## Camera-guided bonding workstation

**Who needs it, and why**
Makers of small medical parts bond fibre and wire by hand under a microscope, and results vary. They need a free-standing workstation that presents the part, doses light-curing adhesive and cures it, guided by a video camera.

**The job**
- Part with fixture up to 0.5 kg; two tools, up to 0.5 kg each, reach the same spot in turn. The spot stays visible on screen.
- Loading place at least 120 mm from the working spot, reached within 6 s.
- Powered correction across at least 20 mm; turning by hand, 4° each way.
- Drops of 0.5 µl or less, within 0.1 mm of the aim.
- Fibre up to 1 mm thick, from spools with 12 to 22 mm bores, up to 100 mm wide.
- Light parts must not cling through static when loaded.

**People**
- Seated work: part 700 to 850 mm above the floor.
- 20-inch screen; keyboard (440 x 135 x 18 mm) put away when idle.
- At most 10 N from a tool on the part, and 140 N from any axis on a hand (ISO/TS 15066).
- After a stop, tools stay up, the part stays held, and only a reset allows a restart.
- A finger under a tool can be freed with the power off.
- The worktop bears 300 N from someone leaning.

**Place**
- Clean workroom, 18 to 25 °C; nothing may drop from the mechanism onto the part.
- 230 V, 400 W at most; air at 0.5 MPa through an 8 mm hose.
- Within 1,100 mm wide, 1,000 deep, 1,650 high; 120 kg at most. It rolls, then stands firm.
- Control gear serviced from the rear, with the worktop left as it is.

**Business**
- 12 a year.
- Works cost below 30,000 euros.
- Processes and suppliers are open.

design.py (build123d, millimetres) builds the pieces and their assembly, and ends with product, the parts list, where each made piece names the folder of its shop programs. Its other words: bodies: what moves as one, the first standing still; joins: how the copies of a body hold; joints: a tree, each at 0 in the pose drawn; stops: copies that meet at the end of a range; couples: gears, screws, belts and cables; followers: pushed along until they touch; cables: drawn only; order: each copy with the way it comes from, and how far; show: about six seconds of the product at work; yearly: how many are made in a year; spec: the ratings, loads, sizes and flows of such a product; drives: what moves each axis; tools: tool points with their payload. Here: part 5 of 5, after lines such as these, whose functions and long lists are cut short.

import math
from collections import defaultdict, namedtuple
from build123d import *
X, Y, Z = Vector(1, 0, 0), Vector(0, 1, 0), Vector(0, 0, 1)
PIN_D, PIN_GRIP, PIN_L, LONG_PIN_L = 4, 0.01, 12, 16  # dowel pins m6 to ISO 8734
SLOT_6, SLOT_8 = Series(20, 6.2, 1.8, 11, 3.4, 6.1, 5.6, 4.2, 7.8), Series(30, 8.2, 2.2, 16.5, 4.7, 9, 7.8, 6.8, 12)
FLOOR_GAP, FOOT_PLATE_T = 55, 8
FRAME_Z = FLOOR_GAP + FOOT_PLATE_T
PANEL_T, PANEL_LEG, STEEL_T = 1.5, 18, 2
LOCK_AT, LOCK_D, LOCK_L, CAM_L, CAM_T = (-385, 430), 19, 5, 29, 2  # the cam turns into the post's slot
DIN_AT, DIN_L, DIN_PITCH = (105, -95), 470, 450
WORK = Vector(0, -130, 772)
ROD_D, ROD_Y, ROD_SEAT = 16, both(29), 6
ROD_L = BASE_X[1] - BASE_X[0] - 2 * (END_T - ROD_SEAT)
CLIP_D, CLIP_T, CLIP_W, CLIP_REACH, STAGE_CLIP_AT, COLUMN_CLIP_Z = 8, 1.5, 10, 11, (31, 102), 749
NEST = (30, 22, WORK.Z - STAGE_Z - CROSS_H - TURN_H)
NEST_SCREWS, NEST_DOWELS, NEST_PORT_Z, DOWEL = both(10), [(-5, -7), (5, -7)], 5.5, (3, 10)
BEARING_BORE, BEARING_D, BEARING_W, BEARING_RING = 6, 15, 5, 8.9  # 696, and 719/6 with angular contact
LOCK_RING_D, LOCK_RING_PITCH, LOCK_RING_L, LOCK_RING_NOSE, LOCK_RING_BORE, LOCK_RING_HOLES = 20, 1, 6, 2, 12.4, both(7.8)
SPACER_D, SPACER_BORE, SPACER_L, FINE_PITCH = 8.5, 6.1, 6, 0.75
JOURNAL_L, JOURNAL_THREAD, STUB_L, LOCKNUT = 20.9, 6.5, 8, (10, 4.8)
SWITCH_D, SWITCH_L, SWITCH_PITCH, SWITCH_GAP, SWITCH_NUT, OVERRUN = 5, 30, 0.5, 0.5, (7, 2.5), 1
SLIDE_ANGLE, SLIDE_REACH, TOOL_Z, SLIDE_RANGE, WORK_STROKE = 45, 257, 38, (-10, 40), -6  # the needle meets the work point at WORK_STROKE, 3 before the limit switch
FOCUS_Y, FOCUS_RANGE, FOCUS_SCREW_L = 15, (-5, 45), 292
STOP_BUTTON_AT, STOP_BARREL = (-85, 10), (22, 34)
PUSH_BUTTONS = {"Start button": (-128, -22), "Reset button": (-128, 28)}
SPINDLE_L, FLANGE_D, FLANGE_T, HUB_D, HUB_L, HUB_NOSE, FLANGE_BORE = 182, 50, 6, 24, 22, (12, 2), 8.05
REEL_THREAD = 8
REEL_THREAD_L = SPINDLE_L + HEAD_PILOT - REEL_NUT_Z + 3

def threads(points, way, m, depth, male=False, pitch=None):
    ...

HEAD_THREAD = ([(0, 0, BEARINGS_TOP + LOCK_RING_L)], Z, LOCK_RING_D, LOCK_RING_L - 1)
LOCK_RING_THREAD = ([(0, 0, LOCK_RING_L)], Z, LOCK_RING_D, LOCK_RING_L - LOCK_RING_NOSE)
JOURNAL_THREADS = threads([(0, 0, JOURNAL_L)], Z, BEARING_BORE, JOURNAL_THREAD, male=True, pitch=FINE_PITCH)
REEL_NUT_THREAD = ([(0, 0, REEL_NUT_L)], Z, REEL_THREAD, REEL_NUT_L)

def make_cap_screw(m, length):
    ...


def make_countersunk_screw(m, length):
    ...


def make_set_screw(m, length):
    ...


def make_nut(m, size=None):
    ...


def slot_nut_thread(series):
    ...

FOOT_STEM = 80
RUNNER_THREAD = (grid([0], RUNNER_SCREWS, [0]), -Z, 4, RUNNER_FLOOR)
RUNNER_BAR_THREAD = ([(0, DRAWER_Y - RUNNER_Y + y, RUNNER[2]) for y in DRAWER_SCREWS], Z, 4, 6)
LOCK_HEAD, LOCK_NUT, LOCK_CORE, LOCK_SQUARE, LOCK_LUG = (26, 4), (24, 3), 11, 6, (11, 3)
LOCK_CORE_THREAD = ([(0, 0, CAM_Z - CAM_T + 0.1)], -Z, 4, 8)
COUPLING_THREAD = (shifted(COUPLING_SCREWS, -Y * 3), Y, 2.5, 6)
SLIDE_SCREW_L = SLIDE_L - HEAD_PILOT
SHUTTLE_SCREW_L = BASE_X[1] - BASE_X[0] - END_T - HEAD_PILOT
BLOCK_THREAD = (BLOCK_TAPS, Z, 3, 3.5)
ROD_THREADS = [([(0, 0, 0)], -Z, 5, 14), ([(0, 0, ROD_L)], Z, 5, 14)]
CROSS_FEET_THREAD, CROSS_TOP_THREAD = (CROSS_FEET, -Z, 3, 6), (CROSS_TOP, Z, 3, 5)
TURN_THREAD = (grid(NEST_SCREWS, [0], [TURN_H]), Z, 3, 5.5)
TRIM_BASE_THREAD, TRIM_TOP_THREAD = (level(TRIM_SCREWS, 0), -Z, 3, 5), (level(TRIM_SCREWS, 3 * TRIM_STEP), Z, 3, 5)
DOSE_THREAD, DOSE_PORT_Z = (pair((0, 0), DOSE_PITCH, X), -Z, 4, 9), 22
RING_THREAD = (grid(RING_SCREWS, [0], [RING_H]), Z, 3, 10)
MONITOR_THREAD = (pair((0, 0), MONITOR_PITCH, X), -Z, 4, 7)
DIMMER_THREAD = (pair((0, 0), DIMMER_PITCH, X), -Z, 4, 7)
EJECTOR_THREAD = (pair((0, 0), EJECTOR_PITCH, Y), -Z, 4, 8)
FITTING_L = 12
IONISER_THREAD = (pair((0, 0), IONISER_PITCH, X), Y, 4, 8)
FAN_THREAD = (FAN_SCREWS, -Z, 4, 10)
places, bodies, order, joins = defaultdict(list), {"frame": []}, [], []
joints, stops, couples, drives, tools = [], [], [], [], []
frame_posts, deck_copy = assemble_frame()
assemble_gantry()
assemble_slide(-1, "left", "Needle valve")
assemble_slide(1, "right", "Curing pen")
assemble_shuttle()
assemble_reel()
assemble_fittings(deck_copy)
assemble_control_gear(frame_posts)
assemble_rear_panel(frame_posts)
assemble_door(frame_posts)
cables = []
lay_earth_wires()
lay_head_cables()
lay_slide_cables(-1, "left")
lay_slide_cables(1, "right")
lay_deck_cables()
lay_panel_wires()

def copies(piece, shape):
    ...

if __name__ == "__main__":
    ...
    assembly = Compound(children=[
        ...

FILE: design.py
        *copies("Cap screw M3x10", make_cap_screw(3, 10)),  # Cap screw M3x10
        *copies("Cap screw M3x12", make_cap_screw(3, 12)),  # Cap screw M3x12
        *copies("Cap screw M3x16", make_cap_screw(3, 16)),  # Cap screw M3x16
        *copies("Cap screw M3x20", make_cap_screw(3, 20)),  # Cap screw M3x20
        *copies("Cap screw M3x25", make_cap_screw(3, 25)),  # Cap screw M3x25
        *copies("Cap screw M3x45", make_cap_screw(3, 45)),  # Cap screw M3x45
        *copies("Cap screw M4x12", make_cap_screw(4, 12)),  # Cap screw M4x12
        *copies("Cap screw M4x14", make_cap_screw(4, 14)),  # Cap screw M4x14
        *copies("Cap screw M4x16", make_cap_screw(4, 16)),  # Cap screw M4x16
        *copies("Cap screw M4x20", make_cap_screw(4, 20)),  # Cap screw M4x20
        *copies("Cap screw M4x30", make_cap_screw(4, 30)),  # Cap screw M4x30
        *copies("Cap screw M5x16", make_cap_screw(5, 16)),  # Cap screw M5x16
        *copies("Cap screw M5x18", make_cap_screw(5, 18)),  # Cap screw M5x18
        *copies("Cap screw M5x20", make_cap_screw(5, 20)),  # Cap screw M5x20
        *copies("Cap screw M5x30", make_cap_screw(5, 30)),  # Cap screw M5x30
        *copies("Cap screw M6x16", make_cap_screw(6, 16)),  # Cap screw M6x16
        *copies("Cap screw M6x20", make_cap_screw(6, 20)),  # Cap screw M6x20
        *copies("Countersunk screw M3x10", make_countersunk_screw(3, 10)),  # Countersunk screw M3x10
        *copies("Countersunk screw M4x12", make_countersunk_screw(4, 12)),  # Countersunk screw M4x12
        *copies("Countersunk screw M5x16", make_countersunk_screw(5, 16)),  # Countersunk screw M5x16
        *copies("Nut M3", make_nut(3)),  # Nut M3
        *copies("Nut M4", make_nut(4)),  # Nut M4
        *copies("Nut M5", make_nut(5)),  # Nut M5
        *copies("Nut M8", make_nut(8)),  # Nut M8
        *copies("Nut M12", make_nut(12)),  # Nut M12
        *copies("Set screw M4x6", make_set_screw(4, 6)),  # Set screw M4x6
    ])


def made(name, material, finish, **more):
    return name, {"folder": name.lower().replace(" ", "_"), "material": material, "finish": finish, **more}


def bought(name, what, finish, grams, *tapped, **more):
    return name, {"bought": what, "finish": finish, "grams": grams, **({"threads": [t for holes in tapped for t in holes]} if tapped else {}), **more}


def standard(name, what, finish="stainless steel"):
    return name, {"bought": what, "finish": finish}


ALLOY, PROFILE, SHEET, STAINLESS = "aluminium 6061-T6", "aluminium 6063-T6", "aluminium 5052-H32", "stainless steel 303"
CLEAR_ANODISED, BLACK_ANODISED = "aluminium", "#22232c anodised"
SCREW_KINDS = {"Cap screw": "ISO4762", "Button screw": "ISO7380", "Countersunk screw": "ISO10642", "Set screw": "ISO4026"}
SLIDE_MOTOR = "stepper motor NEMA 17, 24 V 1.7 A 0.4 Nm, through holes, with encoder and power-off brake 24 V 5 W"
SERVO_MOTOR = "stepper motor NEMA 17, 24 V 2 A 0.6 Nm, through holes, with encoder"
CROSS_STAGE = "motorised linear stage actuator 40 x 40, 25 mm travel, stepper motor NEMA 11 24 V 0.7 A with encoder, 1 mm lead, two limits"
ROTARY_STAGE, TRIM_STAGE = "rotary stage 38 x 38 with micrometer head, 5 degrees each way", "two-axis dovetail stage 25 x 25 with feed screws, 3 mm each way"
MONITOR_UNIT, STOP_UNIT = "industrial LCD monitor 20 inch 230 V 20 W with bolt-down steel stand", "emergency stop switch 22 mm, two normally closed contacts 24 V 3 A"
ANGULAR_BEARING = "angular contact ball bearing 719/6, 6 x 15 x 5, sealed, of a preloaded pair"
CASTOR_UNIT, PEN_UNIT = "swivel castor 40 mm with M8 stem, 40 kg", "hand vacuum pick-up pen"
RUNNER_UNIT, HINGE_UNIT = "flat-mounted ball-bearing drawer slide 220 long, 160 travel, 15 kg, with hold-in detent", "surface door hinge 44 x 62 for slotted profile"
LOCK_UNIT = "quarter-turn cam lock M19 for a slotted key, with detent"

product = {
    "name": "Camera-guided twin-slide workstation",
    "yearly": 12,
    "pieces": dict([
        *[made(name, PROFILE, CLEAR_ANODISED) for name in ("Post", "Top rail", "Cross rail", "Side sill", "End sill")],
        *[made(name, SHEET, CLEAR_ANODISED) for name in ("Side panel", "Front panel", "Rear panel", "Rear door")],
        *[made(name, ALLOY, CLEAR_ANODISED) for name in (
            "Deck", "Column", "Upright", "Reel post", "Shelf", "Top block", "Nut carriage", "Shuttle base", "Standoff", "Head end plate", "Tail end plate", "Gauge block", "Slide body", "Tail plate", "Slide carriage",
            "Slide table", "Trim bracket", "Tool holder", "Beam", "Nut arm", "Light collar", "Reel plate", "Reel flange", "Guide stand", "Guide arm", "Eye block", "Fibre guide", "Ioniser stand", "Ioniser foot")],
        *[made(name, ALLOY, BLACK_ANODISED) for name in ("Left support", "Right support", "Focus bar", "Camera clamp", "Shuttle carriage", "Stage plate")],
        *[made(name, STAINLESS, "stainless steel") for name in ("Bearing spacer", "Nest")],
        *[made(name, "galvanised steel DX51D", "zinc steel") for name in ("Floor", "Electrical plate")],
        made("Drive head", ALLOY, CLEAR_ANODISED, threads=threads(*HEAD_THREAD, pitch=LOCK_RING_PITCH)),
        made("Lock ring", STAINLESS, "stainless steel", threads=threads(*LOCK_RING_THREAD, male=True, pitch=LOCK_RING_PITCH)),
        made("Reel spindle", "alloy steel 42CrMo4", "nickel", threads=JOURNAL_THREADS + threads([(0, 0, -SPINDLE_L)], -Z, REEL_THREAD, REEL_THREAD_L, male=True)),
        made("Reel nut", ALLOY, CLEAR_ANODISED, threads=threads(*REEL_NUT_THREAD)),
        *[made(name, "stainless steel 304", "stainless steel") for name in ("Cover strip", "Bushing retainer")],
        made("Drawer", SHEET, BLACK_ANODISED),
        made("Foot plate", "mild steel S235", "zinc steel"),
        made("Bay", "steel DC01", "#15161c paint"),
        made("Junction cover", "PA12", "#8a8a96 plastic"),
        made("Junction board", "FR4", "green plastic"),
        *[standard(name, f"{SCREW_KINDS[kind]} {size}") for name in places for kind, _, size in [name.rpartition(" ")] if kind in SCREW_KINDS],
        standard("Nut M3", "ISO4032 M3"),
        standard("Nut M4", "ISO4032 M4"),
        standard("Nut M5", "ISO4032 M5"),
        standard("Nut M8", "ISO4032 M8"),
        standard("Nut M12", "ISO4035 M12x1"),
        standard("Clinch nut", "CLINCH M4", "zinc steel"),
        standard("Clinch stud", "STUD M5x10", "zinc steel"),
        standard("Dowel", "ISO2338 3x10"),
        standard("Bearing inner", "BEARING 696"),
        standard("Bearing outer", "BEARING 696"),
        standard("Reel bearing inner", "BEARING 608"),
        standard("Reel bearing outer", "BEARING 608"),
        bought("Angular bearing inner", ANGULAR_BEARING, "steel", 1.3, material="steel"),
        bought("Angular bearing outer", ANGULAR_BEARING, "steel", 2.7, material="steel"),
        bought("Locknut", "prevailing-torque locknut M6 x 0.75", "steel", 2, threads([(0, 0, 0)], -Z, BEARING_BORE, LOCKNUT[1], pitch=FINE_PITCH), material="steel"),
        bought("Switch nut", "sensor nut M5 x 0.5", "stainless steel", 0.5, threads([(0, 0, 0)], -Z, SWITCH_D, SWITCH_NUT[1], pitch=SWITCH_PITCH), material="steel"),
        bought("Stop nut", "ring nut M22 x 1 of a panel switch", "light grey plastic", 2, threads([(0, 0, 0)], -Z, STOP_BARREL[0], 6, pitch=1)),
        bought("Stop pin", "grooved pin ISO 8741 8 x 32", "steel", 12, material="steel"),
        bought("Cable tie", "cable tie 4.8 mm", "black plastic", 1, material="PA6"),
        *[bought(f"Dowel pin {PIN_D}x{length}", f"hardened dowel pin ISO 8734 {PIN_D} m6 x {length}", "steel", length / 10, material="steel") for length in (PIN_L, LONG_PIN_L)],
        bought("Diamond pin", f"hardened diamond locating pin {PIN_D} x {PIN_L}, shank m6, head g6", "steel", 1, material="steel"),
        bought("Cable clip", f"cushioned P-clip {CLIP_D} mm", "black plastic", 2, material="PA6"),
        bought("Slot nut", "spring-ball slot nut M5 for slot 6, with earthing ribs", "zinc steel", 2, threads(*slot_nut_thread(SLOT_6)), material="steel"),
        bought("Rail nut", "spring-ball slot nut M5 for slot 8, with earthing ribs", "zinc steel", 7, threads(*slot_nut_thread(SLOT_8)), material="steel"),
        bought("Wedge strip", "panel wedge strip for slot 6, cut to length", "grey rubber", 9, material="EPDM"),
        bought("Shim", "slotted shim 16 x 16 x 1", "stainless steel", 1.4, material="steel"),
        bought("Runner", RUNNER_UNIT, "zinc steel", 130, threads(*RUNNER_THREAD), material="steel"),
        bought("Runner bar", RUNNER_UNIT, "zinc steel", 80, threads(*RUNNER_BAR_THREAD), material="steel"),
        bought("Post leaf", HINGE_UNIT, "zinc steel", 50, material="zinc"),
        bought("Door leaf", HINGE_UNIT, "zinc steel", 35, material="zinc"),
        bought("Lock case", LOCK_UNIT, "chrome", 18, threads([(0, 0, 0)], Z, LOCK_D, PANEL_T + LOCK_L, male=True, pitch=1), material="zinc"),
        bought("Lock core", LOCK_UNIT, "chrome", 10, threads(*LOCK_CORE_THREAD), material="zinc"),
        bought("Lock case nut", "thin nut M19 x 1 of the lock", "zinc steel", 5, threads([(0, 0, 0)], -Z, LOCK_D, LOCK_NUT[1], pitch=1), material="steel"),
        bought("Lock cam", "straight cam 29 x 2 of the lock", "zinc steel", 7, material="steel"),
        bought("Corner bracket", "cast corner bracket 40 x 40 x 20", "aluminium", 24, material="aluminium"),
        bought("Rail cap", "profile end cap 30 x 60", "#4a4a55 plastic", 6),
        bought("Levelling foot", "levelling foot 56 mm, M8 stem, 150 kg", "#3a3a44 plastic", 85, threads([(0, 0, FOOT_STEM)], Z, 8, 46, male=True), material="steel"),
        bought("Castor fork", CASTOR_UNIT, "zinc steel", 75, threads([(0, 0, FRAME_Z)], Z, 8, FOOT_PLATE_T, male=True), material="steel"),
        bought("Castor wheel", CASTOR_UNIT, "dark grey plastic", 22),
        bought("Grommet", "snap-in cable grommet with tie sleeve, for a 36 mm hole", "black plastic", 7, material="TPE"),
        bought("Slide motor", SLIDE_MOTOR, "#6d6e78 paint", 290),
        bought("Slide motor shaft", SLIDE_MOTOR, "steel", 9),
        bought("Motor brake", SLIDE_MOTOR, "black paint", 150),
        bought("Slide encoder", SLIDE_MOTOR, "black paint", 15),
        bought("Servo motor", SERVO_MOTOR, "aluminium", 450),
        bought("Servo motor shaft", SERVO_MOTOR, "steel", 9),
        bought("Motor encoder", SERVO_MOTOR, "black plastic", 35),
        bought("Coupling", "clamping beam coupling 16 x 20, bores 5 and 5", "aluminium", 9, threads(*COUPLING_THREAD)),
        *[bought(f"{kind} {part}", f"ball screw 0802 C7, {length} long, with nut", "steel", grams, *tapped, material="steel")
          for kind, length in (("Slide", SLIDE_SCREW_L), ("Shuttle", SHUTTLE_SCREW_L), ("Focus", FOCUS_SCREW_L))
          for part, grams, tapped in (("screw", round(0.35 * length + 5), [JOURNAL_THREADS]), ("nut", 22, []))],
        bought("Guide rail", "miniature linear guide rail MGN12, 125 long", "steel", 80, material="steel"),
        bought("Guide block", "miniature linear guide ball block MGN12C", "steel", 34, threads(*BLOCK_THREAD), material="steel"),
        bought("Guide rod", f"hardened ground linear shaft {ROD_D} h6 x {ROD_L}, ends faced to length within 0.1 and tapped M5", "chrome", 645, *[threads(*holes) for holes in ROD_THREADS], material="steel"),
        bought("Ball bushing", "linear ball bushing LM16LUU", "steel", 145, material="steel"),
        bought("Stop collar", "slim slit clamp collar, bore 16, with its M3 screw", "steel", 48, material="steel"),
        bought("Buffer ring", "self-adhesive urethane buffer ring 15 x 9 x 5", "black rubber", 1),
        bought("Tail buffer", "self-adhesive urethane buffer ring 22 x 13 x 5", "black rubber", 1.5),
        bought("Bumper", "self-adhesive urethane bumper 8 x 5", "black rubber", 0.3),
        bought("Landing pad", "self-adhesive urethane strip 24 x 4 x 3, 80 Shore A", "black rubber", 0.3),
        bought("Limit switch", "inductive proximity sensor M5, 1 mm on all metals, 24 V 10 mA, NPN", "stainless steel", 5, threads([(0, 0, 0)], Z, SWITCH_D, SWITCH_L, male=True, pitch=SWITCH_PITCH)),
        bought("Cross stage", CROSS_STAGE, BLACK_ANODISED, 230, threads(*CROSS_FEET_THREAD)),
        bought("Cross table", CROSS_STAGE, BLACK_ANODISED, 45, threads(*CROSS_TOP_THREAD)),
        bought("Rotary stage", ROTARY_STAGE, BLACK_ANODISED, 60),
        bought("Rotary table", ROTARY_STAGE, BLACK_ANODISED, 22, threads(*TURN_THREAD)),
        bought("Trim base", TRIM_STAGE, "aluminium", 22, threads(*TRIM_BASE_THREAD)),
        bought("Trim saddle", TRIM_STAGE, "aluminium", 22),
        bought("Trim top", TRIM_STAGE, "aluminium", 16, threads(*TRIM_TOP_THREAD)),
        bought("Needle valve", "pen-type adhesive dispenser 12 mm, opened by pilot air at 0.5 MPa and shut by a spring, with Luer feed and needle", "stainless steel", 45),
        bought("Syringe", "UV-blocking adhesive syringe 3 ml with Luer lock, piston and air adapter", "#b8741a plastic", 9, material="PP"),
        bought("Dose regulator", "precision air regulator 0.005 to 0.2 MPa with gauge", "light grey paint", 140, threads(*DOSE_THREAD)),
        bought("Eyelet", "flanged ceramic guide eyelet 6 x 3", "white plastic", 0.6, material="ceramic"),
        bought("Fibre tube", "flared guide tube 3 x 2, 122 long", "stainless steel", 5, material="steel"),
        bought("Curing pen", "UV LED spot curing head 12 mm with built-in driver, 365 nm, 24 V 3 W", "aluminium", 25),
        bought("Microscope", "zoom video microscope camera, 40 mm working distance, 5 megapixel, USB 5 V 2 W", "#34353f paint", 560),
        bought("Ring light", "microscope ring light 50 mm, white LEDs, 24 V 3 W", "#17171c paint", 55, threads(*RING_THREAD), material="aluminium"),
        bought("Monitor", MONITOR_UNIT, "#2a2b33 plastic", 2100, threads(*MONITOR_THREAD)),
        bought("Screen", MONITOR_UNIT, "#70727c plastic", 600),
        bought("Stop switch", STOP_UNIT, "light grey plastic", 20, threads([(0, 0, 0)], Z, STOP_BARREL[0], 18, male=True, pitch=1)),
        bought("Stop button", STOP_UNIT, "#8e2230 plastic", 12),
        *[bought(name, "push button switch 22 mm, one normally open contact 24 V 1 A", finish, 22, threads([(0, 0, 0)], Z, STOP_BARREL[0], 18, male=True, pitch=1))
          for name, finish in zip(PUSH_BUTTONS, ("green plastic", "blue plastic"))],
        bought("Light dimmer", "two-channel LED controller 24 V 10 W", "#2e3050 paint", 110, threads(*DIMMER_THREAD)),
        bought("Photo eye", "laser photoelectric sensor with background suppression, set between 10 and 150 mm, 24 V 20 mA, NPN", "#202028 plastic", 12),
        bought("Ejector", "vacuum ejector 0.5 MPa with silencer and vacuum switch 24 V 20 mA", "white plastic", 60, threads(*EJECTOR_THREAD)),
        bought("Air fitting", "push-in fitting M5 with gasket, for 4 mm tube", "nickel", 3, threads([(0, 0, 0)], Z, 5, 3.5, male=True)),
        bought("Ioniser", "nozzle ioniser 24 V 2 W with a bendable 6 mm nozzle tube", "white plastic", 110, threads(*IONISER_THREAD)),
        bought("Tray", "parts tray 208 x 160 x 45, polypropylene", "#ececf4 plastic", 110, material="PP"),
        bought("Pen bulb", PEN_UNIT, "#c0506e plastic", 14),
        bought("Pen grip", PEN_UNIT, "#24242c plastic", 14),
        bought("Pen tube", PEN_UNIT, "#24242c plastic", 3),
        bought("Stepper driver", "closed-loop stepper driver 24 V 3 A with encoder input, torque limit and fault output", "black paint", 230),
        bought("Motion controller", "six-axis motion controller 24 V 6 W, 24 inputs, 16 outputs on a supply of their own, Ethernet", "dark grey paint", 450),
        bought("Wiring duct", "slotted wiring duct 25 x 40", "grey plastic", 180),
        bought("DIN rail", f"DIN rail 35 x 7.5, {DIN_L} long", "zinc steel", 155, material="steel"),
        bought("Power supply", "DIN rail power supply 100-240 V to 24 V 240 W, with clip", "aluminium", 1000),
        bought("Breaker", "two-pole circuit breaker 230 V 10 A, with DIN clip", "white plastic", 220),
        bought("Safety relay", "two-channel safety relay 24 V with monitored manual reset and feedback loop, three contacts 6 A, with DIN clip", "yellow plastic", 190),
        bought("Contactor", "contactor 20 A DC with mirror contact, coil 24 V 2.4 W, with DIN clip", "light grey plastic", 290),
        bought("Drive terminals", "eight-way distribution terminal block 24 V 20 A with a fuse in each way, with DIN clip", "grey plastic", 170),
        bought("Terminal block", "distribution terminal block 24 V 20 A with a fuse in each way, with DIN clip", "grey plastic", 120),
        bought("Filter regulator", "air filter-regulator with gauge, lockable dump valve and 8 mm push-in ports, 0.5 MPa", "light grey paint", 350),
        bought("Valve block", "manifold of four 3/2 solenoid valves 24 V 1 W", "light grey paint", 460),
        bought("Computer", "industrial vision computer 230 V 120 W", "black paint", 5500),
        bought("Keyboard", "wireless keyboard", "#1c1d24 plastic", 520),
        bought("Fan", "fan 120 x 25, 24 V 3 W", "black plastic", 160, threads(*FAN_THREAD)),
        bought("Fan filter", "finger guard with filter mat for a 120 mm fan", "black plastic", 45),
        bought("Mains inlet", "IEC C14 mains inlet 250 V 10 A with switch, fuse and filter", "black plastic", 90),
        bought("Air inlet", "bulkhead push-in union M12 for 8 mm tube", "nickel", 22, threads([(0, 0, 0)], Z, 12, 20, male=True, pitch=1)),
        bought("Board spacer", "nylon spacer 6 x 3.2 x 6", "white plastic", 0.2),
        bought("Toothed washer", "serrated lock washer DIN 6798 A 5.3", "zinc steel", 0.1, material="steel"),
        bought("Earth lug", "ring terminal M5 for an earth wire", "tin", 1, material="copper"),
        bought("Earth bar", "earth bar with sixteen screw terminals", "brass", 170, material="brass"),
    ]),
    "bodies": bodies,
    "joins": joins,
    "joints": joints,  # the slides' ranges run from stop to stop; the needle meets the work point at WORK_STROKE
    "stops": stops,
    "couples": couples,
    "followers": [{"joint": "left float", "between": ["Needle valve-1", "Nest-1"], "toward": -1}],  # the needle stays on the nest while the screw runs on
    "drives": drives,
    "tools": tools,
    "cables": cables,
    "order": order,
    "show": [
        {"move": {"left tool": 38, "right tool": 38, "focus": 43}, "seconds": 0.9},
        {"move": {"shuttle": 138, "cross": -12}, "seconds": 1.1},
        {"move": {"shuttle": 0, "cross": 0, "reel": 360}, "seconds": 1.1},
        {"move": {"focus": 0}, "seconds": 0.6},
        {"move": {"left tool": WORK_STROKE}, "seconds": 0.7},
        {"move": {"left tool": 30, "right tool": WORK_STROKE}, "seconds": 0.9},
        {"move": {"left tool": 0, "right tool": 0, "reel": 720}, "seconds": 0.7},
    ],
    "spec": {
        "grams": 97000,
        "size": [None, None, 1462],
        "volts": 230,
        "watts": 400,
        "flows": [{"of": "air", "bar": 0.8, "in": list(WORK - Z * 2), "out": list(WORK + Vector(0, NEST[1] / 2 + FITTING_L - 1, NEST_PORT_Z - NEST[2])), "bore": 1.2}],  # vacuum under the work
    },
}
